Subject: Battery vacuum lifter for glass, 800 kg

Hello,

We sell lifting gear from a catalogue to glazing firms and hire shops. They ask for a battery vacuum lifter that hangs from a crane hook and sets large panes on building sites. We expect to sell 200 a year and need a build cost of about €3,500. Hire shops must be able to change worn parts that touch the glass with hand tools.

It must carry 800 kg on panes from 2.2 x 1.8 m upward. The same lifter should also take panes down to 1.1 x 1.0 m, at up to 400 kg. Scaffolds leave little room, so with the pane upright it may stand no more than 320 mm off the glass. It should weigh no more than 115 kg. The crane has a single hook, up to DIN 15401 size 1.

One person should be able to turn the pane in its own plane, with either side level, and tilt it from upright to flat. The turn must stay locked with the pane's centre 50 mm off ours. A pane hanging free should be close to plumb.

Safety comes first, and EN 13155 applies. If any hose or seal fails, the suction that remains must still have twice the grip that the rated load needs. The structure must take twice the rated load without permanent set. A falling vacuum or a dead battery must sound an alarm, and a dead battery must not drop the pane. No single hand movement may release it.

It works outdoors in rain and dust, and should last a shift on one charge.

Regards,
Purchasing, lifting equipment

The designer's answer:

**What hangs on the hook**

1. **Load cases.** I allow 103 kg for the lifter. The hook then carries 903 kg, or 8.86 kN, and 1,703 kg, or 16.7 kN, at twice the payload. If half the suction fails, the rest must still hold 800 kg with twice the grip needed.

**Gripping large and small panes**

2. **Eight pads on two circuits.** Each pad is 396 mm across, and I count only 360 mm as sealed. At the alarm level of -65 kPa, four pads press with 4 × 0.102 m² × 65 kPa = 26.5 kN. Four larger pads would need 509 mm of sealed diameter each for the same area. Two of those, with their lips, measure about 1,090 mm and don't fit a 1.0 m pane.

3. **Crossed circuits.** Each circuit has one diagonal pair of outer pads and the opposite pair of inner pads. Whichever fails, the pane is still held evenly about its centre.

4. **Plug-in arms.** A fixed eight-pad frame would be 2.0 m wide and useless on small panes. Four pads therefore sit on the frame and four on removable arms of 50 x 50 x 3 tube. With one circuit lost, a pad carries 200 kg, or 1.96 kN. At the socket mouth that gives 1.96 kN × 560 mm / 7.8 cm³ = 141 MPa, against 355 MPa for S355.

5. **Pads that come off by hand.** A 12 mm lock pin holds each pad and lets it rock 4° to find the glass. The inner four pins also hold the arms. EPDM rubber is vulcanised round a ledge on a 12 mm aluminium backing, and four M8 screws join the backing to its steel bracket.

**A frame that stores vacuum**

6. **Tanks as frame members.** Two 100 x 60 x 3 tubes above and below the central well are also the vacuum reserves, about 1.2 litres each. Separate tanks would add mass, brackets and cost. A 30 mm conduit through each tank takes hoses and wires between the bays.

**Turning by hand**

7. **A plain hub.** A 50 mm spindle runs in two flanged bronze bushes 29 mm apart, middle to middle. The bush nearer the glass carries 8.86 × 57.5 / 29 = 17.6 kN, or 22 MPa on 50 x 16 mm. The other carries 8.7 kN. With a friction coefficient of 0.1, turning takes 26.3 kN × 0.1 × 25 mm = 66 Nm, or 66 N at one metre. A motor would add cost and drain the battery for little gain. Everything electrical turns with the frame, so there is no slip ring.

8. **A sprung plunger locks the turn.** It stands 86 mm from the centre, and eight holes lock the frame with either side level, or with one diagonal pair of arms level or upright. With 800 kg 50 mm off centre it takes 392 Nm / 86 mm = 4.6 kN. It is hardened 42CrMo4.

**Tilting, and staying upright**

9. **A latch, not a gear.** The glass lies 120 mm in front of the tilt pin, so an upright pane wants to swing flat. A worm gear would let one person tilt 800 kg, but I wrongly left it out for cost. Two sprung hooks catch a 20 mm bar instead. At twice the payload, the pull passes 116 mm from the pin and the bar stands 80 mm from it: 16.7 × 116 / 80 = 24 kN, or 12 kN a hook. The 21 x 8 mm hook shank sees about 510 MPa, so it is 450 HB wear steel, which yields at about 1,100 MPa. S355 would yield.

10. **Opening only unloaded.** A loaded hook stays shut. The operator pushes the frame up to 0.8° past upright to unload the hooks, opens them with a lever, then leads the pane down. The lever's grip stands 32 mm further from the glass than its pivot. Swung open, the lever's end is then 212 + 95 + 11 = 318 mm off the glass; with the grip at 42 mm it would reach 328 mm.

**Bringing the hook back toward the glass**

11. **A cranked lifting arm.** The arm leaves the well, passes over the frame and turns back toward the glass. The hook bears 151 mm from the pad lips and 559 mm above centre, so a free pane leans atan(151/559) = 15°. A straight post at 250 mm would lean 24°. The eye can't stand over the glass, because tall panes and the turning arms need that space.

12. **The arm's section.** It is 60 x 60 x 5 tube, with an 8 mm plate in each mitre. At the knee the pull passes 212 mm from the tube's axis: 16.7 kN × 212 mm / 16.8 cm³ = 211 MPa in bending. The leaning pull bends the 20 mm eye rod to about 240 MPa where it leaves the tube. Its opening is 60 mm wide for the hook.

**Holding on and letting go**

13. **Vacuum supply.** A twin-head 24 V pump draws 3 A and evacuates both tanks through check valves. It starts at -68 kPa and stops at -75. Two 12 V, 7 Ah batteries give at most 7 / 3 = 2.3 hours of pumping. Hoses are 10 mm to the pads, 8 mm in the bays and 4 mm to the gauges.

14. **Two-handed release.** A sprung bolt locks the valve lever. One hand presses a button that draws the bolt, and the other turns the lever 90°. On the control cover the button would be less than 100 mm from the lever, and one hand might work both. It therefore sits on the battery cover, over 550 mm away, where the lifting arm leaves it free in all eight locked positions. Without power the bolt stays in and the check valves keep the reserve. A separate 9 V battery sounds the alarm.

**Making 200 a year**

- Plates are laser-cut, and bent where needed. Frame and arms are sawn from stock tube. Castings would need patterns that 200 a year don't repay.
- Spindle, pins, plunger and bushes are turned. The plunger's guide diameters are ground after hardening.
- The pad rubber needs a mould, shared by 1,600 pads a year.
- The frame is powder-coated after welding. The lifting arm and bracket are zinc-plated, with vents in the arm's plates to drain the bath.
- Pump, valves, couplings, sensors, batteries, switches and lock pins are bought.

**Putting it together**

1. Weld and tap the ports in the loose side walls, so that no chips reach a tank. Weld on the tanks and their conduits, then leak-test them.
2. Add the well floor, sockets, bays and rail. Coat the frame and press in the hub bushes.
3. Fit couplings, valve, manifolds, board, batteries and pump. Lay the hoses and wires.
4. Connect the control cover while it lies turned over on the handrail; its lines have loops for this. Service uses the same position. The battery cover carries only the release button, whose two wires push onto tabs before the cover is lowered.
5. Build the bracket with its index lock, then pin in the lifting arm and latch.
6. Put the spindle through the hub and screw on its cap. Slide in the arms, pin the pads and couple their hoses.

**Check against the brief**

- **800 kg, and 400 kg on small panes:** the members worked out above hold by calculation. The eight pads span 1,995 x 1,600 mm and the inner four 996 x 900 mm. Grip to be tested on dry glass. On wet glass it falls short even with both circuits whole, as twice the load needs a friction coefficient of 15.7 / 52.9 = 0.30; the feet below must make it up.
- **Twice the grip after a failure:** missed on wet glass, to be tested on dry. It needs a friction coefficient of 15.7 / 26.5 = 0.59 plumb and about 0.68 at the free lean. Wet glass is the weak spot, at about 0.2 to 0.3. Removable feet must carry each edge that turning brings lowest, at 15.7 kN; how they clear the rebate has to be worked out. None of this list's changes is in the model below yet; feet and gears hold up its release.
- **Twice the load without set:** to be proof-tested, above all the eye's bow, the pad backings and the welds. The highest figures worked out are 240 MPa at the foot of the S355 eye and 510 MPa in the wear-steel hooks. They hold for a thin pane; a thick one raises them.
- **Depth 320 mm:** met, with 282 mm while the latch is shut and 318 mm while it is opened. The tilt gear below removes the lever, and must fit in 320 mm itself.
- **Mass 115 kg:** estimated at 103 kg without the feet and gears, which leaves 12 kg for them, or only 2 kg if the eye is raised by 1.2 m of tube at 8.1 kg/m; to be weighed.
- **Crane hook:** met. The eye's 60 x 87 mm opening takes a size 1 hook, about 38 x 48 mm in section, and its 20 mm rod passes the hook's 40 mm mouth.
- **Turning by one person:** met for a centred pane, about 66 N at one metre. Missed at 800 kg and 50 mm off centre, where it takes about 460 N. A self-locking hand gear at the hub must take it and hold 2 × 392 = 784 Nm, or the pane swings off as the plunger is drawn. Its place has to be worked out, as hub plate and bracket lie only 6 mm apart.
- **Turn lock:** met by calculation, 4.6 kN on the plunger. Over the 17 mm between the middles of hub plate and bracket base, that bends it to 4.6 kN × 17 mm / 391 mm³ = 200 MPa, or 400 MPa at twice the load, against at least 650 MPa for hardened 42CrMo4.
- **Tilting by one person:** missed for heavy panes. At 1.25 m it takes about 190 N for 200 kg and 750 N for 800 kg, and a smaller pane gives less leverage. Above 400 kg the crane tilts the pane on trestles. The thickest 800 kg pane, 81 mm at 2.2 x 1.8 m, has its centre 160 mm in front of the tilt pin, or 168 mm from it when also 50 mm off ours. A self-locking worm gear must replace the latch and hold 16.7 kN × 168 mm = 2.8 kNm; its room in the well, mass and cost have to be worked out.
- **Close to plumb:** missed. It leans 15°, more with a thick pane, and is trimmed by hand or guide rope. At 800 kg that takes 0.9 kN at the foot of a 1.8 m pane, or about 1.1 kN if it is 81 mm thick. Would the buyer give 1.2 m of headroom for an eye 1,730 mm above centre, which leans 5°?
- **Alarm, power loss and two-action release:** provided; to be tested. Button and lever are over 550 mm apart, too far for one hand.
- **One shift on a charge:** to be tested; it depends on leakage.
- **Rain and dust:** to be tested. Drains and filters are provided.
- **Changing pads with hand tools:** met. Lock pin and hose coupling come off by hand; a hex key for four M8 screws and a spanner for the hose fitting then free the rubber with its backing.
- **EN 13155:** missed on wet glass until the feet carry the load; the rest is to be tested.
- **€3,500:** not costed; parts and labour, with the feet and gears, have to be priced before release. Hand-worked axes, tanks in the frame, and cut plate and tube serve it.

design.py (build123d, millimetres) builds the pieces and their assembly, and ends with product, the parts list, where each made piece names the folder of its shop programs. Its other words: bodies: what moves as one, the first standing still; joins: how the copies of a body hold; joints: a tree, each at 0 in the pose drawn; after: joints that move first; holds_by: the pair that keeps a setting, or hand, or load; stops: copies that meet at the end of a range; followers: pushed along until they touch; springs: their two ends; cables: drawn only; order: each copy with the way it comes from, and how far; show: about six seconds of the product at work; stands: false if it is held, hung or bolted down; mounted: what a wall, door or bench holds; slack: loose by nature, but captive; carries: the load of its use; yearly: how many are made in a year; spec: the ratings, loads, sizes and flows of such a product; drives: what moves each axis; tools: tool points with their payload. Part 1 of 3:

FILE: design.py
"""Battery vacuum lifter for glass: eight pads on two circuits, 800 kg, turned and tilted by hand.

Sizes are in the lifter's own axes: X to the right, Y up, Z from the pad lips toward the operator,
with the origin on the rotation axis. HANG stands it upright, as it is set on a pane. Free on the hook it leans
about 15 degrees, pads downward, because the eye cannot stand over the glass: a guide rope or a hand trims it.
"""
import math

from build123d import *


def sin(degrees):
    return math.sin(math.radians(degrees))


def cos(degrees):
    return math.cos(math.radians(degrees))


def tan(degrees):
    return math.tan(math.radians(degrees))


UP = (Align.CENTER, Align.CENTER, Align.MIN)
DOWN = (Align.CENTER, Align.CENTER, Align.MAX)
PAYLOAD_KG = 800
LEAD_IN = 0.5
CLIP_GROOVE_D, CLIP_D, CLIP_T, CLIP_PLAY = 12, 23, 1.3, 0.05  # DIN 6799 12
FLOAT = 0.8  # end play of what lies across the welded cheeks
G18, G18_PITCH = 9.73, 0.907  # ISO 228 G1/8
G14, G14_PITCH = 13.16, 1.337  # ISO 228 G1/4

# ---- Pad pattern, sockets and extension arms
PAD_X, PAD_Y = 300, 252
ARM_ANGLE = 35
ARM_REACH = 610
ARM_Z = 66
TUBE, TUBE_WALL, TUBE_R = 60, 4, 8  # EN 10219 60 x 60 x 4
SOCKET_MOUTH = 50
ARM, ARM_WALL, ARM_R = 50, 3, 6  # EN 10219 50 x 50 x 3
ARM_NOSE = 40
ARM_SLEEVE_D, ARM_SLEEVE_HOLE = 18, 18.2
PIN_D, PIN_L, PIN_HOLE = 11.9, 95, 12.2
BAIL_WIRE, BAIL_RISE = 3, 34

# ---- Pads
PAD_D, PAD_RIM_D = 396, 360
PAD_FACE_Z, PAD_WEB_Z, PAD_RIM_Z = 6, 18, 22
GROOVE_RADII, GROOVE_W, GROOVE_DEPTH, GROOVE_RAYS, RAY_END = (35, 70, 105, 140), 5, 2, 8, 172
BACKING_D, BACKING_T, BACKING_Z = 328, 12, 12
BACKING_TOP = BACKING_Z + BACKING_T
LEDGE_D, LEDGE_T = 340, 6  # the rubber wraps this ledge of the backing all round
WINDOW_D, WINDOW_R, WINDOW_ROOT_R = 300, 9, 6
SPOKE_W, SPOKE_ANGLE, SPOKE_TIP, SPOKE_TAPER = 24, 56, 27, 11.5
BACKING_HUB = (70, 176)
PORT_Y, PORT_LUG_D = -105, 28
SCREEN_D, SCREEN_T, SCREEN_LIP_D = 14, 2, 12
PAD_SCREW_PITCH = (60, 90)
PAD_SCREWS = [(sx * PAD_SCREW_PITCH[0] / 2, sy * PAD_SCREW_PITCH[1] / 2) for sx in (-1, 1) for sy in (-1, 1)]
CLEVIS_T, CLEVIS_BEND_R, CLEVIS_GAP = 8, 12, TUBE + 1  # one ear takes a pad's whole shear
CLEVIS_EAR_W, CLEVIS_RELIEF, CLEVIS_PIN_HOLE = 30, 5, 12.4
CLEVIS_LENGTH, CLEVIS_WIDTH, CLEVIS_LOBE_X, CLEVIS_SHOULDER, CLEVIS_LOBE_R = 96, 116, 40, 28, 10
CLEVIS_PIN_Z = ARM_Z - BACKING_TOP
PAD_ROCK = 4  # each way on its pin, to find the glass; socket, arm or buffer meet it at 4 to 6
BUFFER_X, BUFFER_D, BUFFER_TIP_D, BUFFER_H = 32, 16, 13.4, 6  # keeps an outer pad from drooping

# ---- Frame
FRAME_Z0, FRAME_Z1 = ARM_Z - TUBE / 2, ARM_Z + TUBE / 2
BODY_X, BODY_Y, BODY_SHOULDER, BODY_SLANT = 354, 200, 225, 22
BODY_END_Y = BODY_Y - (BODY_X - BODY_SHOULDER) * tan(BODY_SLANT)
TANK_W, TANK_H, TANK_WALL, TANK_R = 60, 100, 3, 6  # EN 10219 100 x 60 x 3
TOP_Z = FRAME_Z1 + TANK_H
WELL = BODY_Y - TANK_W
WEB_T, WEB_BEND_R, WEB_X, WEB_LEG = 4, 4, 87, 66
SIDE_WALL_T = 4
SIDE_WALL_NECK = WELL - WEB_LEG * sin(ARM_ANGLE)
SOCKET_MITRE = 90 - 2 * ARM_ANGLE
SOCKET_TAIL = ((PAD_X - WEB_X) * sin(ARM_ANGLE) + (PAD_Y - WELL) * cos(ARM_ANGLE) - WEB_T) / cos(SOCKET_MITRE)
ARM_TAIL = math.floor(SOCKET_TAIL - ARM / 2 * tan(SOCKET_MITRE))  # pushed home on the well web, an arm has its pin hole in line
WEB_DRAIN_D, WEB_DRAIN_ALONG, WEB_DRAIN_Z = 6, 54, 9  # at the lowest corner of each socket
HUB_PLATE_T, HUB_PLATE_Z = 10, 50
INDEX_R, INDEX_HOLE = 86, 17
INDEX_ANGLES = [turn + a for turn in (0, 180) for a in (0, 90 - ARM_ANGLE, 90, 180 - ARM_ANGLE)]
CONDUIT_D, CONDUIT_WALL, CONDUIT_Y, CONDUIT_Z, CONDUIT_END = 30, 2, 170, 168, 147
TANK_PORT_Y, TANK_PORT_Z, PORT_BOSS_D, PORT_BOSS_L, TANK_PORT_X = 154, 138, 18, 10, 147
RAIL_D, RAIL_BEND_R, RAIL_X, RAIL_Y, RAIL_SEAT, RAIL_TAIL, RAIL_CHAMFER = 14, 35, 453, 350, 26, 180, 1
RAIL_CORNER_X = PAD_X + (RAIL_SEAT - (RAIL_Y - PAD_Y) * sin(ARM_ANGLE)) / cos(ARM_ANGLE)
RAIL_NOSE_Y = RAIL_Y - (RAIL_X - RAIL_CORNER_X) / tan(ARM_ANGLE)
RAIL_HALF = [(-RAIL_CORNER_X - RAIL_TAIL * sin(ARM_ANGLE), RAIL_Y - RAIL_TAIL * cos(ARM_ANGLE)),
             (-RAIL_CORNER_X, RAIL_Y), (RAIL_CORNER_X, RAIL_Y), (RAIL_X, RAIL_NOSE_Y)]
RAIL_CORNERS = RAIL_HALF + [(x, -y) for x, y in reversed(RAIL_HALF)]

# ---- Bays and covers; the battery bay is the control bay turned half round
BAY_X = WELL + SIDE_WALL_T
BAY_WALL_T, BAY_BEND_R, BAY_FLOOR_T = 2, 3, 4
FLOOR_Z = FRAME_Z1 + BAY_FLOOR_T
DRAIN_D, DRAINS = 5, [(150, 192), (150, -192)]  # one is at the bottom, whichever long side is up
COVER_T, COVER_GAP, COVER_R = 2, 1, 9
COVER_Z = TOP_Z - COVER_T
TAB_T, TAB_LENGTH, TAB_HOLE_X, TAB_W, CORNER_TAB_W = 5, 25, 14, 22, 36
CORNER_SCREW = (BAY_X + TAB_HOLE_X, BODY_Y - BAY_WALL_T - CORNER_TAB_W / 2)
CONTROL_SCREW = (BODY_X - BAY_WALL_T - TAB_HOLE_X, 70)
BATTERY_SCREW = (BODY_X - BAY_WALL_T - (TAB_LENGTH - TAB_HOLE_X), 135)
PANEL_HOLE = 22.3  # IEC 60947-5-1
GAUGES, GAUGE_D, GAUGE_DEPTH = [(170, 40), (170, -40)], 40, 37
GREEN_LAMP, RED_LAMP = (330, 100), (330, -100)
RELEASE_BUTTON = (-215, -135)  # on the battery cover, too far from the valve lever for one hand, and clear of the lifting arm at every index hole
SOUNDER, SOUNDER_D = (251, 150), 30
METER, METER_BODY, METER_SCREW_PITCH = (251, -150), (26, 34), 44
PANEL_TERMINAL = 30  # how far the terminals lie under the cover's face
COUPLING_XS, COUPLING_Z, COUPLING_HOLE = (175, 205), 118, 16.5
COUPLING_BACK, COUPLING_TIP = 16, 56
SWITCH_ALONG, SWITCH_Z, SWITCH_DEPTH = 81, 124, 38
CHARGE_D, CHARGE_Z, CHARGE_DEPTH, CHARGE_MOUTH = 24, 146, 18, 19

# ---- Inside the bays, all
VALVE, VALVE_SIZE, VALVE_DECKS = (316, 20), (64, 44, 40), (-16, 16)
VALVE_Z = FLOOR_Z + VALVE_SIZE[2] / 2
VALVE_SCREWS = [(sx * 27, sy * 17) for sx in (-1, 1) for sy in (-1, 1)]
VALVE_STEM_D, VALVE_SQUARE, VALVE_WALL_HOLE = 12, 8, 13
VALVE_SWITCH_Y, VALVE_SWITCH_SIZE = 15, (10, 10, 8)
VALVE_LEVER_X, VALVE_LEVER_T, VALVE_LEVER_L, VALVE_LEVER_W, VALVE_LEVER_HUB = 368, 5, 90, 16, 22  # at release its tip turns past under the lifting arm
LOCK_R, LOCK_BOLT_D, LOCK_HOLE, LOCK_STROKE = 40, 8, 8.6, 7  # a sprung bolt stands in the valve lever at hold
LOCK_D, LOCK_L, LOCK_THREAD, LOCK_NOSE = 25, 50, 14, 9
LOCK_X, LOCK_Z = BODY_X - BAY_WALL_T, VALVE_Z + LOCK_R
ALARM_CELL, CELL_SIZE, HOLDER_WALL, HOLDER_SCREW_Y = (166, 0), (26.5, 48.5, 17.5), 2, 32  # IEC 6LR61
FILTER_L = 34
MANIFOLDS, MANIFOLD_SIZE, MANIFOLD_PORT_PITCH = [(218, 15), (254, 15)], (32, 80, 25), 25
MANIFOLD_GALLERY, MANIFOLD_THREAD_L = 8.8, 7.5
MANIFOLD_SCREWS = [(-11, -13), (11, 13)]
FITTING_MOUTH, ELBOW_RISE, ELBOW_MOUTH = 19, 14, 20
BOARD, BOARD_SIZE, BOARD_T, BOARD_CORNER_R, STANDOFF_H = (269, -85), (84, 62), 1.6, 2, 50
BOARD_Z = FLOOR_Z + STANDOFF_H
BOARD_HOLES = [(sx * (BOARD_SIZE[0] / 2 - 4), sy * (BOARD_SIZE[1] / 2 - 4)) for sx in (-1, 1) for sy in (-1, 1)]
VH_PITCH, XH_PITCH = 3.96, 2.5  # JST VH and XH
BOARD_PLUGS = {  # middle of each plug, its turn and its pitch; the sensors' have three poles, the others two
    "supply": (-6, -23, 0, VH_PITCH), "pump": (-22, -23, 0, VH_PITCH), "meter": (24, -24, 0, XH_PITCH),
    "sensor red": (-27.5, 24, 0, XH_PITCH), "sensor blue": (-16, 24, 0, XH_PITCH), "sounder": (-5.5, 24, 0, XH_PITCH),
    "green lamp": (5.5, 24, 0, XH_PITCH), "lever lock": (16.5, 24, 0, XH_PITCH), "alarm cell": (27.5, 24, 0, XH_PITCH),
    "button": (-36, 8, 90, XH_PITCH), "red lamp": (-36, -8, 90, XH_PITCH), "valve": (36, 8, 90, XH_PITCH)}
BATTERY_SIZE, BATTERIES = (94, 151, 65), [(279, 80), (279, -80)]
BATTERY_TERMINAL_Y, BATTERY_TERMINAL_PITCH, BATTERY_TAB = 63, 45, 6
MAT_SIZE, MAT_T, MAT_SQUEEZE = (80, 140), 5, 1.5
BATTERY_Z = FLOOR_Z + MAT_T - MAT_SQUEEZE
STRAP_T, STRAP_BEND_R, STRAP_W, STRAP_LIP_W, STRAP_LIP, STRAP_FOOT, STRAP_SCREW_X = 2, 2, 40, 30, 22, 69, 61
STRAP_SPAN, STRAP_REACH = BATTERY_SIZE[0] + 1, BATTERY_SIZE[1] + 1
STRAP_H = BATTERY_SIZE[2] + 2 * (MAT_T - MAT_SQUEEZE) + STRAP_T
PUMP_X, PUMP_MOUNT_H, PUMP_FOOT_T, PUMP_INLET = 184, 8, 2, (100, 44)
PUMP_Z = FLOOR_Z + PUMP_MOUNT_H
PUMP_FEET = [(sx * 19, sy * 95) for sx in (-1, 1) for sy in (-1, 1)]
PUMP_MOTOR_TOP = 54
CHECK_VALVE_L = PUMP_X - TANK_PORT_X - ELBOW_RISE
BREAKERS, BREAKER_SCREW_PITCH, BREAKER_TERMINAL = [(200, 120), (200, -120)], 50, (7, 28)  # main and charging

# Each bush closes by about its press fit, which the plays allow for; a nipple feeds grease to the room between the hub's bushes.
SPINDLE_D, SPINDLE_PLAY, SPINDLE_HEAD_D, SPINDLE_HEAD_H = 50, 0.14, 60, 6
HUB_D, HUB_BORE, HUB_PRESS, HUB_L, HUB_Z = 76, 56, 0.08, 40, 23
FLANGE_T, HUB_BUSH_L, END_PLAY = 3, 14, 0.3
NIPPLE_D, NIPPLE_Z = 6, 40  # DIN 71412 M6
SPINDLE_Z = HUB_Z - FLANGE_T - END_PLAY  # the cap is screwed hard on the spindle's end, whose length sets the end play
SPINDLE_CAP_T, PILOT_D, PILOT_L, PILOT_PLAY = 8, 10, 3, 0.1
CAP_SCREW_R, CAP_THREAD_L, CAP_DRILL_L, CAP_COUNTERSINK_D = 15, 20, 24, 18  # ISO 10642 M8
CAP_SCREWS = [(CAP_SCREW_R * cos(a), CAP_SCREW_R * sin(a)) for a in range(45, 360, 90)]

# ---- Tilt bracket
BASE_Z = HUB_Z + HUB_L + FLANGE_T
BASE_T, BASE_R = 12, 124
BASE_TOP = BASE_Z + BASE_T
CHEEK_X, CHEEK_T, CHEEK_Y0, CHEEK_Y1, CHEEK_TOP = 45, 8, -112, 102, 150
CHEEK_WINDOWS, CHEEK_WINDOW_D = [(-48, 112), (48, 112)], 36
TILT_Z = 120  # as near the glass as lets the arm's foot clear the well's rim when flat
TILT_PIN_D, TILT_PIN_PLAY, TILT_HEAD_D, TILT_HEAD_H, TILT_PIN_TIP = 25, 0.1, 34, 4, 9
KEEPER_T, KEEPER_SIZE, KEEPER_BITE, KEEPER_SCREW_PITCH, KEEPER_SCREW_Z = 3, (32, 24), 4, 15, 96
KEEPER_EDGE_Z = TILT_Z - TILT_PIN_D / 2 + KEEPER_BITE
SLEEVE_D, SLEEVE_BORE, TILT_PRESS, TILT_BUSH_L = 40, 30, 0.06, 22
SLEEVE_L = 2 * (CHEEK_X - FLANGE_T) - FLOAT

# ---- Lifting arm: it climbs out of the well, passes over the covers and turns back toward the glass
LIFT_WALL, LIFT_R = 5, 10  # EN 10219 60 x 60 x 5
FOOT_ANGLE, POST_Z, NECK_Y, HEAD_TURN, HEAD_END_Z = 49, 250, 400, 70, 140
EAR_R, EAR_ROOT_R, EAR_HOLE = 24.5, 8, SLEEVE_D + 0.2  # the foot's side walls go right round the pivot sleeve
MITRE_T, MITRE_VENT = 8, 20  # a plate in each mitre takes the kink of the tube's flanges
KNEE_SETBACK, NECK_SETBACK = (MITRE_T / 2 / cos(turn / 2) for turn in (FOOT_ANGLE, HEAD_TURN))
FOOT_L = (POST_Z - TILT_Z) / sin(FOOT_ANGLE)
KNEE_Y = FOOT_L * cos(FOOT_ANGLE)
POST_L = NECK_Y - KNEE_Y
HEAD_L = (POST_Z - HEAD_END_Z) / sin(HEAD_TURN)
CAP_T, CAP_VENT = 4, 10
KNEE_T, KNEE_W, KNEE_DOWN, KNEE_UP = 5, 42, 70, 38
EYE_ROD, EYE_LEG, EYE_BOTTOM, EYE_BEVEL = 20, 108, 421, (14, 20)  # a size up on a grade 8 bow, to weld it from plain steel
EYE_Z, EYE_LEAN = 146, 2  # as near the glass as lets the handrail turn past, and leaning toward the crane's pull
EYE_R = (TUBE + EYE_ROD) / 2

# ---- Tilt latch
LATCH_ALONG = 122
LATCH_Y, LATCH_Z = LATCH_ALONG * cos(FOOT_ANGLE), TILT_Z + LATCH_ALONG * sin(FOOT_ANGLE)
LATCH_HOLE, LATCH_SHAFT_D, LATCH_END_D, LATCH_FLATS, LATCH_BORE = 22, 21.7, 20, 17, 12.5
HOOK_X, HOOK_T, HOOK_BOSS_R, HOOK_BACK, HOOK_NOSE, HOOK_PLAY = TUBE / 2 + KNEE_T + 0.5, 8, 22, 32, 10, 1
LATCH_SHAFT_L = 2 * (HOOK_X + HOOK_T) - 1
LATCH_WASHER_T = 6  # DIN 7349 M12
CATCH_D, CATCH_HOLE, CATCH_BOSS, CATCH_HEAD_D, CATCH_HEAD_H, CATCH_TIP, CATCH_TIP_D = 20, 20.2, 22, 26, 3, 6, 16
CATCH_GAP = 1  # the bar rests in the hooks; pushed past upright, it frees them and stops on the arm's foot
CATCH_DROP = ((TUBE + CATCH_D) / 2 + CATCH_GAP) / cos(FOOT_ANGLE)
PAST_UPRIGHT = round(math.degrees(CATCH_GAP / (LATCH_ALONG - CATCH_DROP * sin(FOOT_ANGLE))), 2)
TILT_GRIP, TILT_LEVER_W, LATCH_SWING = (190, 32), 22, 20  # swung open, the lever stays within 320 of the glass
STOP_R, STOP_HEAD_D, HORN_W, HORN_L = 32, 10, 12, 31  # a screw head between the lever and its horn ends the swing both ways
STOP_ANGLE = math.degrees(math.atan2(TILT_GRIP[1], TILT_GRIP[0]) + math.asin((TILT_LEVER_W + STOP_HEAD_D) / 2 / STOP_R)) + LATCH_SWING
HORN_ANGLE = STOP_ANGLE + math.degrees(math.asin((HORN_W + STOP_HEAD_D) / 2 / STOP_R))
LATCH_STOP = (STOP_R * cos(STOP_ANGLE), STOP_R * sin(STOP_ANGLE))
FOOT_STOP = (LATCH_ALONG + STOP_R * cos(STOP_ANGLE - FOOT_ANGLE), STOP_R * sin(STOP_ANGLE - FOOT_ANGLE))
LUG, LUG_R, LUG_HOLE = (-12, -36), 5, 4
ANCHOR, ANCHOR_X = (29, 15), 37.5  # along and across the foot
ANCHOR_D, ANCHOR_L, ANCHOR_NECK, ANCHOR_NECK_D, ANCHOR_NECK_W = 8, 20, 15.5, 5, 2  # DIN 1469
LATCH_SPRING_D, LATCH_SPRING_WIRE, LATCH_SPRING_COILS, LATCH_SPRING_FREE = 13, 1.5, 18, 48.5  # free inside its loops; 5 N at the grip shut, 11 N wide open
ANCHOR_AT = Vector(ANCHOR_X, ANCHOR[0] * cos(FOOT_ANGLE) - ANCHOR[1] * sin(FOOT_ANGLE),
                   TILT_Z + ANCHOR[0] * sin(FOOT_ANGLE) + ANCHOR[1] * cos(FOOT_ANGLE))
LUG_AT = Vector(ANCHOR_X, LATCH_Y + LUG[0], LATCH_Z + LUG[1])
LATCH_SPRING_WAY = (LUG_AT - ANCHOR_AT).normalized()
LATCH_SPRING_FROM = ANCHOR_AT + LATCH_SPRING_WAY * (ANCHOR_D / 2)
LATCH_SPRING_TO = LUG_AT - LATCH_SPRING_WAY * (LUG_R + LATCH_SPRING_WIRE / 2)  # its loops hang in the lug's hole and round the anchor's neck, and are drawn 6 short of the one's centre and 4 short of the other's
LATCH_SPRING_L = (LATCH_SPRING_TO - LATCH_SPRING_FROM).length
GRIP_D, GRIP_L, GRIP_BORE, GRIP_POCKET = 18, 40, 8.2, 13.5
GRIP_SHOULDER, GRIP_THREAD_L = 30, 11  # ISO 7379 8 x 30, M6
GRIP_SEAT = GRIP_SHOULDER - 0.1

# ---- Index lock
BRIDGE_Y, BRIDGE_Z, BRIDGE_T, BRIDGE_HOLE, BRIDGE_SCREW_Y = -70, 130, 15, 16.2, -102
# The bridge's bevel is the flat stop; its two tenons lie in notches of the cheeks, which take the blow.
TENON_W, TENON_PLAY = 22, 0.2
BEVEL_H = BRIDGE_Z + BRIDGE_T - (TILT_Z - BRIDGE_Y / tan(FOOT_ANGLE) - TUBE / 2 / sin(FOOT_ANGLE))
BEVEL_W = BEVEL_H * tan(FOOT_ANGLE)
INDEX_SHAFT_Y, INDEX_SHAFT_Z, INDEX_SHAFT_D, INDEX_SHAFT_HOLE, INDEX_FLAT = -102, 89, 13.9, 14.3, 4
INDEX_COLLAR_D, INDEX_COLLAR_L, INDEX_SPIGOT_D, INDEX_SHAFT_TIP = 20, 5, 12, 6
INDEX_LEVER_T, INDEX_LEVER_W, INDEX_LEVER_HOLE, INDEX_GRIP = 8, 20, 12.2, (88, 72)
INDEX_LEVER_X = CHEEK_X + CHEEK_T + FLOAT / 2 + INDEX_COLLAR_L
FORK_T, FORK_W, FORK_Y0, FORK_Y1, FORK_SLOT, FORK_SCREW_X = 5, 50, -9, 52, (18, 6.5, 30), 18  # the slot ends inside the collar's rim
FORK_Z, FORK_SEAT = INDEX_SHAFT_Z + INDEX_FLAT, FORK_W + 1
REST_Y, REST_D, REST_L, REST_THREAD_L = -58, 6, FORK_Z - BASE_TOP, 10
PLUNGER_D, PLUNGER_HOLE, PLUNGER_TOP, INDEX_SWING = 15.85, 16, 135, 21
COLLAR_D, COLLAR_T, PLUNGER_STOP_D = 30, 4, 20
COLLAR_Z = FORK_Z + FORK_T
PLUNGER_LIFT = (COLLAR_D / 2 - INDEX_R - INDEX_SHAFT_Y) * tan(INDEX_SWING) + (INDEX_FLAT + FORK_T) * (1 / cos(INDEX_SWING) - 1)
INDEX_SPRING_D, INDEX_SPRING_WIRE, INDEX_SPRING_COILS, INDEX_SPRING_FREE = 26, 2, 3.5, 38
INDEX_SPRING_L = BRIDGE_Z - COLLAR_Z - COLLAR_T

CLEARANCE = {3: 3.4, 4: 4.5, 5: 5.5, 6: 6.6, 8: 9}  # ISO 273 medium


# ======================================================================== shared sketches

def both_sides(x, y):
    return [(x, y), (x, -y)]


def moved(origin, offsets):
    return [(origin[0] + x, origin[1] + y) for x, y in offsets]


def corners_at(sketch, points):
    return [v for v in sketch.vertices() if any(math.dist((v.X, v.Y), p) < 0.01 for p in points)]


def box_section(w, h, wall, r):
    with BuildSketch(Plane.YZ) as section:
        RectangleRounded(w, h, r)
        RectangleRounded(w - 2 * wall, h - 2 * wall, r - wall, mode=Mode.SUBTRACT)
    return section.sketch


def sawn_outline(start, end, start_mitre=0, end_mitre=0):
    """What the saw leaves of a tube along X, seen along Z."""
    with BuildSketch() as outline:
        Polygon((start - TUBE * tan(start_mitre), -TUBE), (end - TUBE * tan(end_mitre), -TUBE),
                (end + TUBE * tan(end_mitre), TUBE), (start + TUBE * tan(start_mitre), TUBE), align=None)
    return outline.sketch


def half_section(*points):
    """Half the section of a round piece, as (diameter, z)."""
    with BuildSketch(Plane.XZ) as section:
        Polygon(*[(d / 2, z) for d, z in points], align=None)
    return section.sketch


def hexagon(across_flats, z=0):
    with BuildSketch(Plane.XY.offset(z)) as section:
        RegularPolygon(across_flats / 2, 6, major_radius=False)
    return section.sketch


def bay_corners(inset, x0=BAY_X):
    slip = inset * tan(BODY_SLANT / 2), inset * tan((90 - BODY_SLANT) / 2)
    upper = [(BODY_X - inset, BODY_END_Y - slip[1]), (BODY_SHOULDER - slip[0], BODY_Y - inset), (x0, BODY_Y - inset)]
    return [(x, -y) for x, y in reversed(upper)] + upper


def bay_outline(inset, radius, x0=BAY_X):
    with BuildSketch() as outline:
        Polygon(*bay_corners(inset, x0), align=None)
        fillet([v for v in outline.vertices() if v.X > x0 + 1], radius)
    return outline.sketch


# ======================================================================== pads and arms

def backing_outline():
    with BuildSketch() as windows:
        Circle(WINDOW_D / 2)
        Rectangle(BACKING_D, SPOKE_W, mode=Mode.SUBTRACT)
        Rectangle(*BACKING_HUB, mode=Mode.SUBTRACT)
        root = SPOKE_TIP / 2 + WINDOW_D / 2 * tan(SPOKE_TAPER)
        tip = root - BACKING_D / 2 * tan(SPOKE_TAPER)
        for angle in (SPOKE_ANGLE, 180 - SPOKE_ANGLE, 180 + SPOKE_ANGLE, -SPOKE_ANGLE):
            Polygon((0, -root), (BACKING_D / 2, -tip), (BACKING_D / 2, tip), (0, root), align=None, rotation=angle, mode=Mode.SUBTRACT)
        fillet(windows.vertices(), WINDOW_R)
        SlotCenterPoint((0, PORT_Y / 2), (0, PORT_Y), PORT_LUG_D, mode=Mode.SUBTRACT)
        fillet(corners_at(windows, [(s * PORT_LUG_D / 2, -BACKING_HUB[1] / 2) for s in (-1, 1)]), WINDOW_ROOT_R)
    with BuildSketch() as outline:
        Circle(LEDGE_D / 2)
        add(windows.sketch, mode=Mode.SUBTRACT)
    return outline.sketch


def backing_plate():
    with BuildPart() as plate:
        extrude(backing_outline(), BACKING_T)
        with BuildSketch(Plane.XY.offset(LEDGE_T)):
            Circle(LEDGE_D / 2 + 1)
            Circle(BACKING_D / 2, mode=Mode.SUBTRACT)
        extrude(amount=BACKING_T, mode=Mode.SUBTRACT)
    return plate.part


def make_pad_backing():
    with BuildPart() as backing:
        add(backing_plate())
        with Locations(*PAD_SCREWS):
            Hole(8 / 2)
        with Locations((0, PORT_Y)):
            Hole(G14 / 2)
    return backing.part


def make_pad_rubber():
    """Vulcanised onto the primed backing and round its ledge: a sealing lip, a support ring, and a face whose grooves lead the air from the lip to the port."""
    with BuildPart() as rubber:
        revolve(half_section((0, PAD_FACE_Z), (316, PAD_FACE_Z), (330, 3), (333, 3), (334, 9), (PAD_RIM_D - 6, 9),
                             (PAD_D - 3, 0), (PAD_D, 0), (PAD_D, 2), (PAD_RIM_D + 2, 14), (PAD_RIM_D, PAD_RIM_Z - 2),
                             (PAD_RIM_D - 4, PAD_RIM_Z), (BACKING_D - 10, PAD_RIM_Z), (BACKING_D - 10, PAD_WEB_Z), (0, PAD_WEB_Z)), Axis.Z)
        add(Pos(0, 0, BACKING_Z) * backing_plate(), mode=Mode.SUBTRACT)
        with BuildSketch():  # air grooves
            for r in reversed(GROOVE_RADII):
                Circle(r + GROOVE_W / 2)
                Circle(r - GROOVE_W / 2, mode=Mode.SUBTRACT)
            with PolarLocations((GROOVE_RADII[0] + RAY_END) / 2, GROOVE_RAYS):
                Rectangle(RAY_END - GROOVE_RADII[0], GROOVE_W)
        extrude(amount=PAD_FACE_Z + GROOVE_DEPTH, mode=Mode.SUBTRACT)
        with Locations((0, PORT_Y, BACKING_Z)):  # the screen lies on the backing, behind a lip
            Cylinder(SCREEN_D / 2, SCREEN_T, align=DOWN, mode=Mode.SUBTRACT)
            Cylinder(SCREEN_LIP_D / 2, BACKING_Z, align=DOWN, mode=Mode.SUBTRACT)
    return rubber.part


def clevis_foot():
    """The flat part of the pad bracket: four lobes, notched where the ears rise."""
    notch, bend = CLEVIS_EAR_W / 2 + CLEVIS_RELIEF, CLEVIS_GAP / 2 - CLEVIS_BEND_R
    with BuildSketch() as foot:
        half = [(CLEVIS_LENGTH / 2, CLEVIS_SHOULDER), (CLEVIS_LOBE_X, CLEVIS_WIDTH / 2), (notch, CLEVIS_WIDTH / 2), (notch, bend)]
        half += [(-x, y) for x, y in reversed(half)]
        Polygon(*half, *[(-x, -y) for x, y in half], align=None)
        fillet([v for v in foot.vertices() if abs(v.Y) > bend + 1], CLEVIS_LOBE_R)
        with GridLocations(CLEVIS_EAR_W + CLEVIS_RELIEF, 2 * bend, 2, 2):
            Circle(CLEVIS_RELIEF / 2, mode=Mode.SUBTRACT)
        with Locations(*PAD_SCREWS):
            Circle(CLEARANCE[8] / 2, mode=Mode.SUBTRACT)
    return foot.sketch


def make_pad_bracket():
    outside = CLEVIS_GAP / 2 + CLEVIS_T
    with BuildPart() as bracket:
        with BuildSketch(Plane.YZ):
            with Locations((0, CLEVIS_PIN_Z)):
                RectangleRounded(2 * outside, 2 * CLEVIS_PIN_Z, CLEVIS_BEND_R + CLEVIS_T)
            with Locations((0, CLEVIS_PIN_Z + CLEVIS_T)):
                RectangleRounded(CLEVIS_GAP, 2 * CLEVIS_PIN_Z, CLEVIS_BEND_R, mode=Mode.SUBTRACT)
        extrude(amount=CLEVIS_EAR_W / 2, both=True)
        with BuildSketch(Plane.XZ):
            SlotCenterPoint((0, 0), (0, CLEVIS_PIN_Z), CLEVIS_EAR_W)
            with Locations((0, CLEVIS_PIN_Z)):
                Circle(CLEVIS_PIN_HOLE / 2, mode=Mode.SUBTRACT)
        extrude(amount=outside + 1, both=True, mode=Mode.INTERSECT)
        extrude(clevis_foot(), CLEVIS_T)
    return bracket.part


def make_extension_arm():
    with BuildPart() as arm:
        extrude(Pos(-ARM_TAIL, 0, 0) * box_section(ARM, ARM, ARM_WALL, ARM_R), ARM_TAIL + ARM_REACH + ARM_NOSE)
        with Locations(Plane.XZ):
            Hole(PIN_HOLE / 2)
            with Locations((ARM_REACH, 0)):
                Hole(ARM_SLEEVE_HOLE / 2)
    return arm.part


def make_arm_sleeve():
    """Makes the arm as wide as a socket, so that one bracket fits both."""
    with BuildPart() as sleeve:
        Cylinder(ARM_SLEEVE_D / 2, TUBE, align=UP)
        chamfer(sleeve.edges().filter_by(GeomType.CIRCLE), LEAD_IN)
        Hole(PIN_HOLE / 2)
    return sleeve.part


# ======================================================================== frame

def make_socket():
    with BuildPart() as socket:
        extrude(box_section(TUBE, TUBE, TUBE_WALL, TUBE_R), SOCKET_TAIL + TUBE, both=True)
        extrude(sawn_outline(-SOCKET_TAIL, SOCKET_MOUTH, -SOCKET_MITRE), TUBE, both=True, mode=Mode.INTERSECT)
        with Locations(Plane.XZ):
            Hole(PIN_HOLE / 2)
    return socket.part


def make_hub_plate():
    corner_y = WELL - (WELL - WEB_X) * tan(ARM_ANGLE)
    with BuildPart() as plate:
        with BuildSketch() as outline:
            half = [(WELL, corner_y), (WEB_X, WELL), (-WEB_X, WELL), (-WELL, corner_y)]
            Polygon(*half, *[(-x, -y) for x, y in half], align=None)
            fillet(outline.vertices(), WEB_BEND_R)
        extrude(amount=HUB_PLATE_T)
        Hole(HUB_D / 2 + 0.2)
        with Locations(*[(INDEX_R * cos(a), INDEX_R * sin(a)) for a in INDEX_ANGLES]):
            Hole(INDEX_HOLE / 2)
    return plate.part


def make_hub_sleeve():
    with BuildPart() as sleeve:
        Cylinder(HUB_D / 2, HUB_L, align=UP)
        Hole(HUB_BORE / 2)
        chamfer(sleeve.edges().filter_by(GeomType.CIRCLE), 2 * LEAD_IN)
        with Locations(Plane((0, HUB_D / 2, NIPPLE_Z - HUB_Z), z_dir=(0, 1, 0))):
            Hole(NIPPLE_D / 2, HUB_D / 2)
    return sleeve.part


def make_well_web():
    """Closes the well under a tank; the sockets butt on its legs."""
    tip = (WEB_X + WEB_LEG * cos(ARM_ANGLE), -WEB_LEG * sin(ARM_ANGLE))
    outer_tip = (tip[0] + WEB_T * sin(ARM_ANGLE), tip[1] + WEB_T * cos(ARM_ANGLE))
    outer = (WEB_X + WEB_T * tan(ARM_ANGLE / 2), WEB_T)
    with BuildPart() as web:
        with BuildSketch() as section:
            half = [(WEB_X, 0), tip, outer_tip, outer]
            Polygon(*half, *[(-x, y) for x, y in reversed(half)], align=None)
            fillet(corners_at(section, [(WEB_X, 0), (-WEB_X, 0)]), WEB_BEND_R)
            fillet(corners_at(section, [outer, (-outer[0], outer[1])]), WEB_BEND_R + WEB_T)
        extrude(amount=TUBE)
        drain_x, drain_y = WEB_X + WEB_DRAIN_ALONG * cos(ARM_ANGLE), -WEB_DRAIN_ALONG * sin(ARM_ANGLE)
        with Locations(*[Plane((s * drain_x, drain_y, WEB_DRAIN_Z), z_dir=(s * sin(ARM_ANGLE), cos(ARM_ANGLE), 0)) for s in (-1, 1)]):
            Hole(WEB_DRAIN_D / 2, 2 * WEB_T)
    return web.part


def make_side_wall():
    """Wall between the well and a bay, and end plate of both tanks."""
    with BuildPart() as wall:
        with BuildSketch():
            Rectangle(2 * BODY_Y, TANK_H, align=(Align.CENTER, Align.MIN))
            Rectangle(2 * SIDE_WALL_NECK, TUBE, align=(Align.CENTER, Align.MAX))
        extrude(amount=SIDE_WALL_T)
        with Locations(*[(s * CONDUIT_Y, CONDUIT_Z - FRAME_Z1) for s in (-1, 1)]):
            Hole(CONDUIT_D / 2 + 0.2)
        with Locations(*[(s * TANK_PORT_Y, TANK_PORT_Z - FRAME_Z1) for s in (-1, 1)]):
            Hole(PORT_BOSS_D / 2 + 0.2)
    return wall.part


def make_port_boss():
    """Gives a tank's G1/8 port its length of thread and a bare, flat seat"""
    with BuildPart() as boss:
        Cylinder(PORT_BOSS_D / 2, PORT_BOSS_L, align=UP)
        chamfer(boss.edges().filter_by(GeomType.CIRCLE), LEAD_IN)
        Hole(G18 / 2)
    return boss.part


def make_tank():
    """Frame member and vacuum reserve of one circuit."""
    with BuildPart() as tank:
        extrude(box_section(TANK_W, TANK_H, TANK_WALL, TANK_R), WELL, both=True)
    return tank.part


def make_conduit():
    """Takes hoses and wires from bay to bay through a tank"""
    with BuildPart() as conduit:
        Cylinder(CONDUIT_D / 2, 2 * CONDUIT_END)
        Hole(CONDUIT_D / 2 - CONDUIT_WALL)
    return conduit.part


HOLDER_SCREWS = moved(ALARM_CELL, both_sides(0, HOLDER_SCREW_Y))
CONTROL_FLOOR_TAPS = {4: moved(VALVE, VALVE_SCREWS) + [p for m in MANIFOLDS for p in moved(m, MANIFOLD_SCREWS)],
                      3: moved(BOARD, BOARD_HOLES) + HOLDER_SCREWS}
STRAP_SCREWS = [p for b in BATTERIES for p in moved(b, [(-STRAP_SCREW_X, 0), (STRAP_SCREW_X, 0)])]
BREAKER_SCREWS = [p for b in BREAKERS for p in moved(b, [(-BREAKER_SCREW_PITCH / 2, 0), (BREAKER_SCREW_PITCH / 2, 0)])]
BATTERY_FLOOR_TAPS = {4: STRAP_SCREWS + moved((PUMP_X, 0), PUMP_FEET) + BREAKER_SCREWS}


def bay_floor(taps):
    with BuildPart() as floor:
        extrude(bay_outline(BAY_WALL_T, BAY_BEND_R), BAY_FLOOR_T)
        with Locations(*DRAINS):
            Hole(DRAIN_D / 2)
        for size, places in taps.items():
            with Locations(*places):
                Hole(size / 2)
    return floor.part


def make_control_floor():
    return bay_floor(CONTROL_FLOOR_TAPS)


def make_battery_floor():
    return bay_floor(BATTERY_FLOOR_TAPS)


SWITCH_OUT = Vector(sin(BODY_SLANT), -cos(BODY_SLANT), 0)
SWITCH_AT = Vector(BODY_SHOULDER + SWITCH_ALONG * cos(BODY_SLANT), -BODY_Y + SWITCH_ALONG * sin(BODY_SLANT), SWITCH_Z)
# Holes in the bay walls: place on the outer face, way out, diameter.
COUPLING_HOLES = [((x, s * BODY_Y, COUPLING_Z), (0, s, 0), COUPLING_HOLE) for x in COUPLING_XS for s in (-1, 1)]
CONTROL_WALL_HOLES = COUPLING_HOLES + [((BODY_X, VALVE[1], VALVE_Z), (1, 0, 0), VALVE_WALL_HOLE), (SWITCH_AT, SWITCH_OUT, PANEL_HOLE),
                                       ((BODY_X, VALVE[1], LOCK_Z), (1, 0, 0), LOCK_THREAD + 0.3)]
BATTERY_WALL_HOLES = COUPLING_HOLES + [((BODY_X, 0, CHARGE_Z), (1, 0, 0), CHARGE_D + 0.3)]


def bay_wall(holes):
    with BuildPart() as wall:
        extrude(bay_outline(0, BAY_BEND_R + BAY_WALL_T), TANK_H)
        extrude(bay_outline(BAY_WALL_T, BAY_BEND_R), TANK_H, mode=Mode.SUBTRACT)
        for at, out, d in holes:
            with Locations(Plane(Vector(at) - Vector(0, 0, FRAME_Z1), z_dir=out)):
                Hole(d / 2, 2 * BAY_WALL_T)
    return wall.part


def make_control_wall():
    return bay_wall(CONTROL_WALL_HOLES)


def make_battery_wall():
    return bay_wall(BATTERY_WALL_HOLES)


def tab(width):
    with BuildPart() as plate:
        with Locations((TAB_LENGTH / 2 - TAB_HOLE_X, 0)):
            Box(TAB_LENGTH, width, TAB_T, align=UP)
        Hole(5 / 2)
    return plate.part


def make_corner_tab():
    return tab(CORNER_TAB_W)


def make_cover_tab():
    return tab(TAB_W)


def make_handrail():
    with BuildPart() as rail:
        with BuildLine() as path:
            FilletPolyline(*RAIL_CORNERS, radius=RAIL_BEND_R)
        with BuildSketch(Plane(RAIL_CORNERS[0], z_dir=Vector(RAIL_CORNERS[1]) - Vector(RAIL_CORNERS[0]))):
            Circle(RAIL_D / 2)
        sweep(path=path.wire())
        chamfer([f.edge() for f in rail.faces().filter_by(GeomType.PLANE)], RAIL_CHAMFER)
    return rail.part


def cover_outline(end_screw):
    x0 = BAY_X + COVER_GAP
    with BuildSketch() as outline:
        add(bay_outline(BAY_WALL_T + COVER_GAP, BAY_BEND_R, x0))
        fillet(outline.vertices().group_by(Axis.X)[0], COVER_R)
        with Locations(*both_sides(*CORNER_SCREW), *both_sides(*end_screw)):
            Circle(CLEARANCE[5] / 2, mode=Mode.SUBTRACT)
    return outline.sketch


METER_SCREWS = moved(METER, both_sides(0, METER_SCREW_PITCH / 2))


def make_control_cover():
    with BuildPart() as cover:
        extrude(cover_outline(CONTROL_SCREW), COVER_T)
        with Locations(*GAUGES):
            Hole(GAUGE_D / 2 + 0.15)
        with Locations(GREEN_LAMP, RED_LAMP):
            Hole(PANEL_HOLE / 2)
        with Locations(SOUNDER):
            Hole(SOUNDER_D / 2 + 0.15)
        with BuildSketch(), Locations(METER):
            RectangleRounded(METER_BODY[0] + 0.6, METER_BODY[1] + 0.6, 1)
        extrude(amount=COVER_T, mode=Mode.SUBTRACT)
        with Locations(*METER_SCREWS):
            Hole(CLEARANCE[3] / 2)
    return cover.part


def make_battery_cover():
    with BuildPart() as cover:
        extrude(cover_outline(BATTERY_SCREW), COVER_T)
        with Locations((-RELEASE_BUTTON[0], -RELEASE_BUTTON[1])):  # the cover is turned half round in its place
            Hole(PANEL_HOLE / 2)
    return cover.part


# ======================================================================== inside the bays

MANIFOLD_PORTS = [(0, s * MANIFOLD_PORT_PITCH) for s in (-1, 0, 1)]


def make_manifold():
    """One gallery, with a G1/8 port at each end and three on top."""
    w, length, h = MANIFOLD_SIZE
    with BuildPart() as block:
        Box(w, length, h, align=UP)
        with Locations(*MANIFOLD_SCREWS):
            Hole(CLEARANCE[4] / 2)
        for s in (-1, 1):
            with Locations(Plane((0, s * length / 2, h / 2), z_dir=(0, s, 0))):
                Cylinder(MANIFOLD_GALLERY / 2, length / 2, align=DOWN, mode=Mode.SUBTRACT)
                Cylinder(G18 / 2, MANIFOLD_THREAD_L, align=DOWN, mode=Mode.SUBTRACT)
        with Locations(*[(x, y, h) for x, y in MANIFOLD_PORTS]):
            Cylinder(MANIFOLD_GALLERY / 2, h / 2, align=DOWN, mode=Mode.SUBTRACT)
            Cylinder(G18 / 2, MANIFOLD_THREAD_L, align=DOWN, mode=Mode.SUBTRACT)
    return block.part


def make_valve_lever():
    """The lock's bolt rides on the quadrant, and drops into its hole only at hold."""
    rim = LOCK_R + VALVE_LEVER_W / 2
    with BuildPart() as lever:
        with BuildSketch():
            Circle(rim)
            Rectangle(2 * rim, 2 * rim, align=(Align.MAX, Align.MIN), mode=Mode.INTERSECT)
            SlotCenterPoint((0, LOCK_R / 2), (0, LOCK_R), VALVE_LEVER_W)
            Circle(VALVE_LEVER_HUB / 2)
            with Locations(((VALVE_LEVER_W / 2 - VALVE_LEVER_L) / 2, 0)):
                SlotOverall(VALVE_LEVER_L + VALVE_LEVER_W / 2, VALVE_LEVER_W)
            Rectangle(VALVE_SQUARE + 0.2, VALVE_SQUARE + 0.2, mode=Mode.SUBTRACT)
        extrude(amount=VALVE_LEVER_T)
        with Locations((0, LOCK_R)):
            Hole(LOCK_HOLE / 2)
    return lever.part


def make_battery_strap():
    """A hat over the battery, with a lip at each end: it holds in every position of the frame."""
    t, r, leg, lip = STRAP_T, STRAP_BEND_R, STRAP_SPAN / 2, STRAP_REACH / 2
    with BuildPart() as strap:
        with BuildSketch(Plane.XZ) as hat:
            half = [(leg, STRAP_H - t), (leg, 0), (STRAP_FOOT, 0), (STRAP_FOOT, t), (leg + t, t), (leg + t, STRAP_H)]
            Polygon(*half, *[(-x, z) for x, z in reversed(half)], align=None)
            fillet(corners_at(hat.sketch_local, [(s * x, z) for s in (-1, 1) for x, z in (half[0], half[4])]), r)
            fillet(corners_at(hat.sketch_local, [(s * x, z) for s in (-1, 1) for x, z in (half[1], half[5])]), r + t)
        extrude(amount=STRAP_W / 2, both=True)
        with BuildSketch(Plane.YZ) as bow:
            half = [(lip, STRAP_H - t), (lip, STRAP_H - STRAP_LIP), (lip + t, STRAP_H - STRAP_LIP), (lip + t, STRAP_H)]
            Polygon(*half, *[(-y, z) for y, z in reversed(half)], align=None)
            fillet(corners_at(bow.sketch_local, [(s * lip, STRAP_H - t) for s in (-1, 1)]), r)
            fillet(corners_at(bow.sketch_local, [(s * (lip + t), STRAP_H) for s in (-1, 1)]), r + t)
        extrude(amount=STRAP_LIP_W / 2, both=True)
        with Locations((-STRAP_SCREW_X, 0), (STRAP_SCREW_X, 0)):
            Hole(CLEARANCE[4] / 2)
    return strap.part


def make_battery_mat():
    with BuildPart() as mat:
        with BuildSketch():
            RectangleRounded(*MAT_SIZE, 5)
        extrude(amount=MAT_T)
    return mat.part


def make_control_board():
    with BuildPart() as board:
        with BuildSketch():
            RectangleRounded(*BOARD_SIZE, BOARD_CORNER_R)
        extrude(amount=BOARD_T)
        with Locations(*BOARD_HOLES):
            Hole(3.2 / 2)
    return board.part


# ======================================================================== hub and tilt bracket

def flanged_bush(bore, seat, flange, length):
    """The flange lies from z = -FLANGE_T to 0 and takes the thrust."""
    c = LEAD_IN
    with BuildPart() as bush:
        revolve(half_section((bore + 2 * c, -FLANGE_T), (flange, -FLANGE_T), (flange, 0), (seat, 0), (seat, length - 2 * c),
                             (seat - 2 * c, length), (bore + 2 * c, length), (bore, length - c), (bore, c - FLANGE_T)), Axis.Z)
    return bush.part


def make_hub_bush():
    return flanged_bush(SPINDLE_D, HUB_BORE + HUB_PRESS, HUB_D, HUB_BUSH_L)


def make_tilt_bush():
    return flanged_bush(TILT_PIN_D, SLEEVE_BORE + TILT_PRESS, SLEEVE_D, TILT_BUSH_L)


SPINDLE_L = BASE_TOP - SPINDLE_Z


def spindle_blank(stock=0):
    """z = 0 at the finished end of the journal, which is turned `stock` long."""
    d, head = SPINDLE_D - SPINDLE_PLAY, SPINDLE_L + SPINDLE_HEAD_H
    with BuildPart() as spindle:
        revolve(half_section((0, -stock), (d - 2 - 2 * stock, -stock), (d, 1), (d, SPINDLE_L), (SPINDLE_HEAD_D, SPINDLE_L),
                             (SPINDLE_HEAD_D, head - 1), (SPINDLE_HEAD_D - 2, head), (0, head)), Axis.Z)
    return spindle.part


def make_spindle():
    with BuildPart() as spindle:
        add(spindle_blank())
        Cylinder(PILOT_D / 2, PILOT_L + 1, align=UP, mode=Mode.SUBTRACT)
        with Locations(*CAP_SCREWS):
            Cylinder(6.8 / 2, CAP_DRILL_L, align=UP, mode=Mode.SUBTRACT)
            Cylinder(8 / 2, CAP_THREAD_L, align=UP, mode=Mode.SUBTRACT)
    return spindle.part


def make_spindle_cap():
    """z = 0 on the thrust face; the frame hangs on it when flat."""
    pilot = PILOT_D - PILOT_PLAY
    with BuildPart() as cap:
        revolve(half_section((0, -SPINDLE_CAP_T), (HUB_D - 2, -SPINDLE_CAP_T), (HUB_D, 1 - SPINDLE_CAP_T), (HUB_D, -LEAD_IN), (HUB_D - 2 * LEAD_IN, 0),
                             (pilot, 0), (pilot, PILOT_L - LEAD_IN), (pilot - 2 * LEAD_IN, PILOT_L), (0, PILOT_L)), Axis.Z)
        with Locations(*[Plane((x, y, -SPINDLE_CAP_T), z_dir=(0, 0, -1)) for x, y in CAP_SCREWS]):
            CounterSinkHole(CLEARANCE[8] / 2, CAP_COUNTERSINK_D / 2, counter_sink_angle=90)
    return cap.part


def make_bracket_base():
    with BuildPart() as base:
        with BuildSketch():
            Circle(BASE_R)
            Rectangle(2 * (CHEEK_X + CHEEK_T), 2 * BASE_R + 2, mode=Mode.INTERSECT)
        extrude(amount=BASE_T)
        Hole(SPINDLE_D / 2 + 0.1)
        with Locations((0, -INDEX_R)):
            Hole(PLUNGER_HOLE / 2)
        with Locations((0, REST_Y)):
            Hole(REST_D / 2)
    return base.part


CATCH_Z = LATCH_Z - CATCH_DROP
BRIDGE_SCREWS = [(BRIDGE_SCREW_Y, BRIDGE_Z + BRIDGE_T / 2)]
KEEPER_SCREWS = [(s * KEEPER_SCREW_PITCH / 2, KEEPER_SCREW_Z) for s in (-1, 1)]
COUNTERSINK_D = 13.5  # ISO 10642 M6


def cheek(hand):
    """Drawn in the lifter's Y and Z; hand is 1 on the right, where the keeper sits. The bridge spaces both while they are welded."""
    boss = CATCH_Z + CATCH_BOSS
    with BuildPart() as plate:
        with BuildSketch() as outline:
            Polygon((CHEEK_Y0, BASE_TOP), (CHEEK_Y1, BASE_TOP), (CHEEK_Y1, boss), (LATCH_Y - CATCH_BOSS, boss),
                    (SLEEVE_D, CHEEK_TOP), (CHEEK_Y0, CHEEK_TOP), align=None)
            fillet([v for v in outline.vertices() if v.Y > BASE_TOP + 1 and v.X > 0], CATCH_BOSS)
            fillet(corners_at(outline, [(CHEEK_Y0, CHEEK_TOP)]), 5)
            with Locations((BRIDGE_Y - TENON_W / 2, BRIDGE_Z)):
                Rectangle(TENON_W + 2 * TENON_PLAY, CHEEK_TOP, align=(Align.CENTER, Align.MIN), mode=Mode.SUBTRACT)
        extrude(amount=CHEEK_T)
        for places, d in (([(0, TILT_Z)], TILT_PIN_D), ([(LATCH_Y, CATCH_Z)], CATCH_HOLE), (CHEEK_WINDOWS, CHEEK_WINDOW_D),
                          ([(INDEX_SHAFT_Y, INDEX_SHAFT_Z)], INDEX_SHAFT_HOLE)):
            with Locations(*places):
                Hole(d / 2)
        with Locations(*[Plane((y, z, CHEEK_T * (hand > 0)), z_dir=(0, 0, hand)) for y, z in BRIDGE_SCREWS]):
            CounterSinkHole(CLEARANCE[6] / 2, COUNTERSINK_D / 2, counter_sink_angle=90)
        if hand > 0:
            with Locations(*KEEPER_SCREWS):
                Hole(5 / 2)
    return plate.part


def make_right_cheek():
    return cheek(1)


def make_left_cheek():
    return cheek(-1)


TILT_PIN_GRIP = 2 * (CHEEK_X + CHEEK_T)
CATCH_GROOVE = TILT_PIN_GRIP + FLOAT


def make_catch_bar():
    """z = 0 under the head"""
    end, groove_end = TILT_PIN_GRIP + CATCH_TIP, CATCH_GROOVE + CLIP_T + CLIP_PLAY
    with BuildPart() as bar:
        revolve(half_section((0, -CATCH_HEAD_H), (CATCH_HEAD_D - 2, -CATCH_HEAD_H), (CATCH_HEAD_D, 1 - CATCH_HEAD_H), (CATCH_HEAD_D, 0), (CATCH_D, 0),
                             (CATCH_D, CATCH_GROOVE - LEAD_IN), (CATCH_D - 2 * LEAD_IN, CATCH_GROOVE), (CLIP_GROOVE_D, CATCH_GROOVE),
                             (CLIP_GROOVE_D, groove_end), (CATCH_TIP_D, groove_end),
                             (CATCH_TIP_D, end - 1), (CATCH_TIP_D - 2, end), (0, end)), Axis.Z)
    return bar.part


BRIDGE_THREAD_L, BRIDGE_DRILL_L = 15, 19

def make_bridge():
    with BuildPart() as bridge:
        with BuildSketch(), Locations((0, BRIDGE_Y)):
            Rectangle(2 * CHEEK_X, BRIDGE_Y - CHEEK_Y0, align=(Align.CENTER, Align.MAX))
            Rectangle(TILT_PIN_GRIP, TENON_W, align=(Align.CENTER, Align.MAX))
        extrude(amount=BRIDGE_T)
        with BuildSketch(Plane.YZ):
            Polygon((BRIDGE_Y, BRIDGE_T - BEVEL_H), (BRIDGE_Y, BRIDGE_T), (BRIDGE_Y - BEVEL_W, BRIDGE_T), align=None)
        extrude(amount=TILT_PIN_GRIP, both=True, mode=Mode.SUBTRACT)
        with Locations((0, -INDEX_R)):
            Hole(BRIDGE_HOLE / 2)
        with Locations(*[Plane((s * CHEEK_X, BRIDGE_SCREW_Y, BRIDGE_T / 2), z_dir=(s, 0, 0)) for s in (-1, 1)]):
            Cylinder(5 / 2, BRIDGE_DRILL_L, align=DOWN, mode=Mode.SUBTRACT)
            Cylinder(6 / 2, BRIDGE_THREAD_L, align=DOWN, mode=Mode.SUBTRACT)
    return bridge.part


KEEPER_SLOT_W = KEEPER_T + FLOAT + 0.5
KEEPER_SLOT_AT = (0, KEEPER_EDGE_Z - TILT_Z + 0.1, TILT_PIN_GRIP + KEEPER_T + FLOAT - KEEPER_SLOT_W / 2)


def make_tilt_pin():
    """z = 0 under the head; the keeper's slot stops it turning and sliding."""
    d, end = TILT_PIN_D - TILT_PIN_PLAY, TILT_PIN_GRIP + TILT_PIN_TIP
    with BuildPart() as pin:
        revolve(half_section((0, -TILT_HEAD_H), (TILT_HEAD_D - 2, -TILT_HEAD_H), (TILT_HEAD_D, 1 - TILT_HEAD_H), (TILT_HEAD_D, 0),
                             (d, 0), (d, end - 1), (d - 2, end), (0, end)), Axis.Z)
        with Locations(KEEPER_SLOT_AT):
            Box(TILT_HEAD_D, TILT_PIN_D, KEEPER_SLOT_W, align=(Align.CENTER, Align.MAX, Align.CENTER), mode=Mode.SUBTRACT)
    return pin.part


def make_keeper():
    with BuildPart() as keeper:
        with BuildSketch(), Locations((0, -KEEPER_SIZE[1] / 2)):
            RectangleRounded(*KEEPER_SIZE, 3)
        extrude(amount=KEEPER_T)
        with Locations(*[(y, z - KEEPER_EDGE_Z) for y, z in KEEPER_SCREWS]):
            Hole(CLEARANCE[5] / 2)
    return keeper.part


# ======================================================================== index lock

PLUNGER_L = PLUNGER_TOP - HUB_PLATE_Z
PLUNGER_COLLAR = COLLAR_Z - HUB_PLATE_Z
PLUNGER_STOP = BRIDGE_Z - PLUNGER_LIFT - HUB_PLATE_Z


def make_index_plunger():
    collar_top = PLUNGER_COLLAR + COLLAR_T
    with BuildPart() as plunger:
        revolve(half_section((0, 0), (PLUNGER_D - 3, 0), (PLUNGER_D, 2), (PLUNGER_D, PLUNGER_COLLAR), (COLLAR_D, PLUNGER_COLLAR),
                             (COLLAR_D, collar_top), (PLUNGER_STOP_D, collar_top), (PLUNGER_STOP_D, PLUNGER_STOP),
                             (PLUNGER_D, PLUNGER_STOP), (PLUNGER_D, PLUNGER_L - 1), (PLUNGER_D - 2, PLUNGER_L), (0, PLUNGER_L)), Axis.Z)
    return plunger.part


def coil(outside, wire, length):
    with BuildPart() as spring:
        Cylinder(outside / 2, length, align=UP)
        Hole(outside / 2 - wire)
    return spring.part


def make_index_spring():
    return coil(INDEX_SPRING_D, INDEX_SPRING_WIRE, INDEX_SPRING_L)


CLIP_X = CHEEK_X + CHEEK_T + FLOAT / 2
INDEX_SHAFT_END = CHEEK_X + CHEEK_T + INDEX_SHAFT_TIP


def index_shaft_blank():
    """As turned; z is the lifter's X."""
    d, collar, spigot = INDEX_SHAFT_D, INDEX_COLLAR_L - INDEX_LEVER_X, -INDEX_LEVER_X - INDEX_LEVER_T
    with BuildPart() as shaft:
        revolve(half_section((0, spigot), (INDEX_SPIGOT_D - 2, spigot), (INDEX_SPIGOT_D, spigot + 1), (INDEX_SPIGOT_D, -INDEX_LEVER_X),
                             (INDEX_COLLAR_D, -INDEX_LEVER_X), (INDEX_COLLAR_D, collar), (d, collar), (d, CLIP_X), (CLIP_GROOVE_D, CLIP_X),
                             (CLIP_GROOVE_D, CLIP_X + CLIP_T + CLIP_PLAY), (d, CLIP_X + CLIP_T + CLIP_PLAY), (d, INDEX_SHAFT_END - 0.8),
                             (d - 1.6, INDEX_SHAFT_END), (0, INDEX_SHAFT_END)), Axis.Z)
    return shaft.part


def make_index_shaft():
    """The fork sits on the flat."""
    d = INDEX_SHAFT_D
    with BuildPart() as shaft:
        add(index_shaft_blank())
        with Locations((0, INDEX_FLAT, 0)):
            Box(d + 1, d, FORK_SEAT, align=(Align.CENTER, Align.MIN, Align.CENTER), mode=Mode.SUBTRACT)
        with Locations(Plane.XZ), Locations(*both_sides(0, FORK_SCREW_X)):
            Hole(5 / 2)
    return shaft.part


def make_index_fork():
    w, near, far = FORK_SLOT
    with BuildPart() as fork:
        with BuildSketch():
            with Locations((0, (FORK_Y0 + FORK_Y1) / 2)):
                RectangleRounded(FORK_W, FORK_Y1 - FORK_Y0, 4)
            with Locations((0, (near + far) / 2)):
                RectangleRounded(w, far - near, 3, mode=Mode.SUBTRACT)
        extrude(amount=FORK_T)
        with Locations((-FORK_SCREW_X, 0), (FORK_SCREW_X, 0)):
            Hole(CLEARANCE[5] / 2)
    return fork.part


def make_index_lever():
    with BuildPart() as lever:
        with BuildSketch():
            SlotCenterPoint(Vector(INDEX_GRIP) / 2, INDEX_GRIP, INDEX_LEVER_W)
        extrude(amount=INDEX_LEVER_T)
        Hole(INDEX_LEVER_HOLE / 2)
        with Locations(INDEX_GRIP):
            Hole(6 / 2)
    return lever.part


def make_grip():
    with BuildPart() as grip:
        Cylinder(GRIP_D / 2, GRIP_L, align=UP)
        chamfer(grip.edges().filter_by(GeomType.CIRCLE), 1)
        with Locations((0, 0, GRIP_L)):
            CounterBoreHole(GRIP_BORE / 2, GRIP_POCKET / 2, GRIP_L - GRIP_SEAT)
    return grip.part
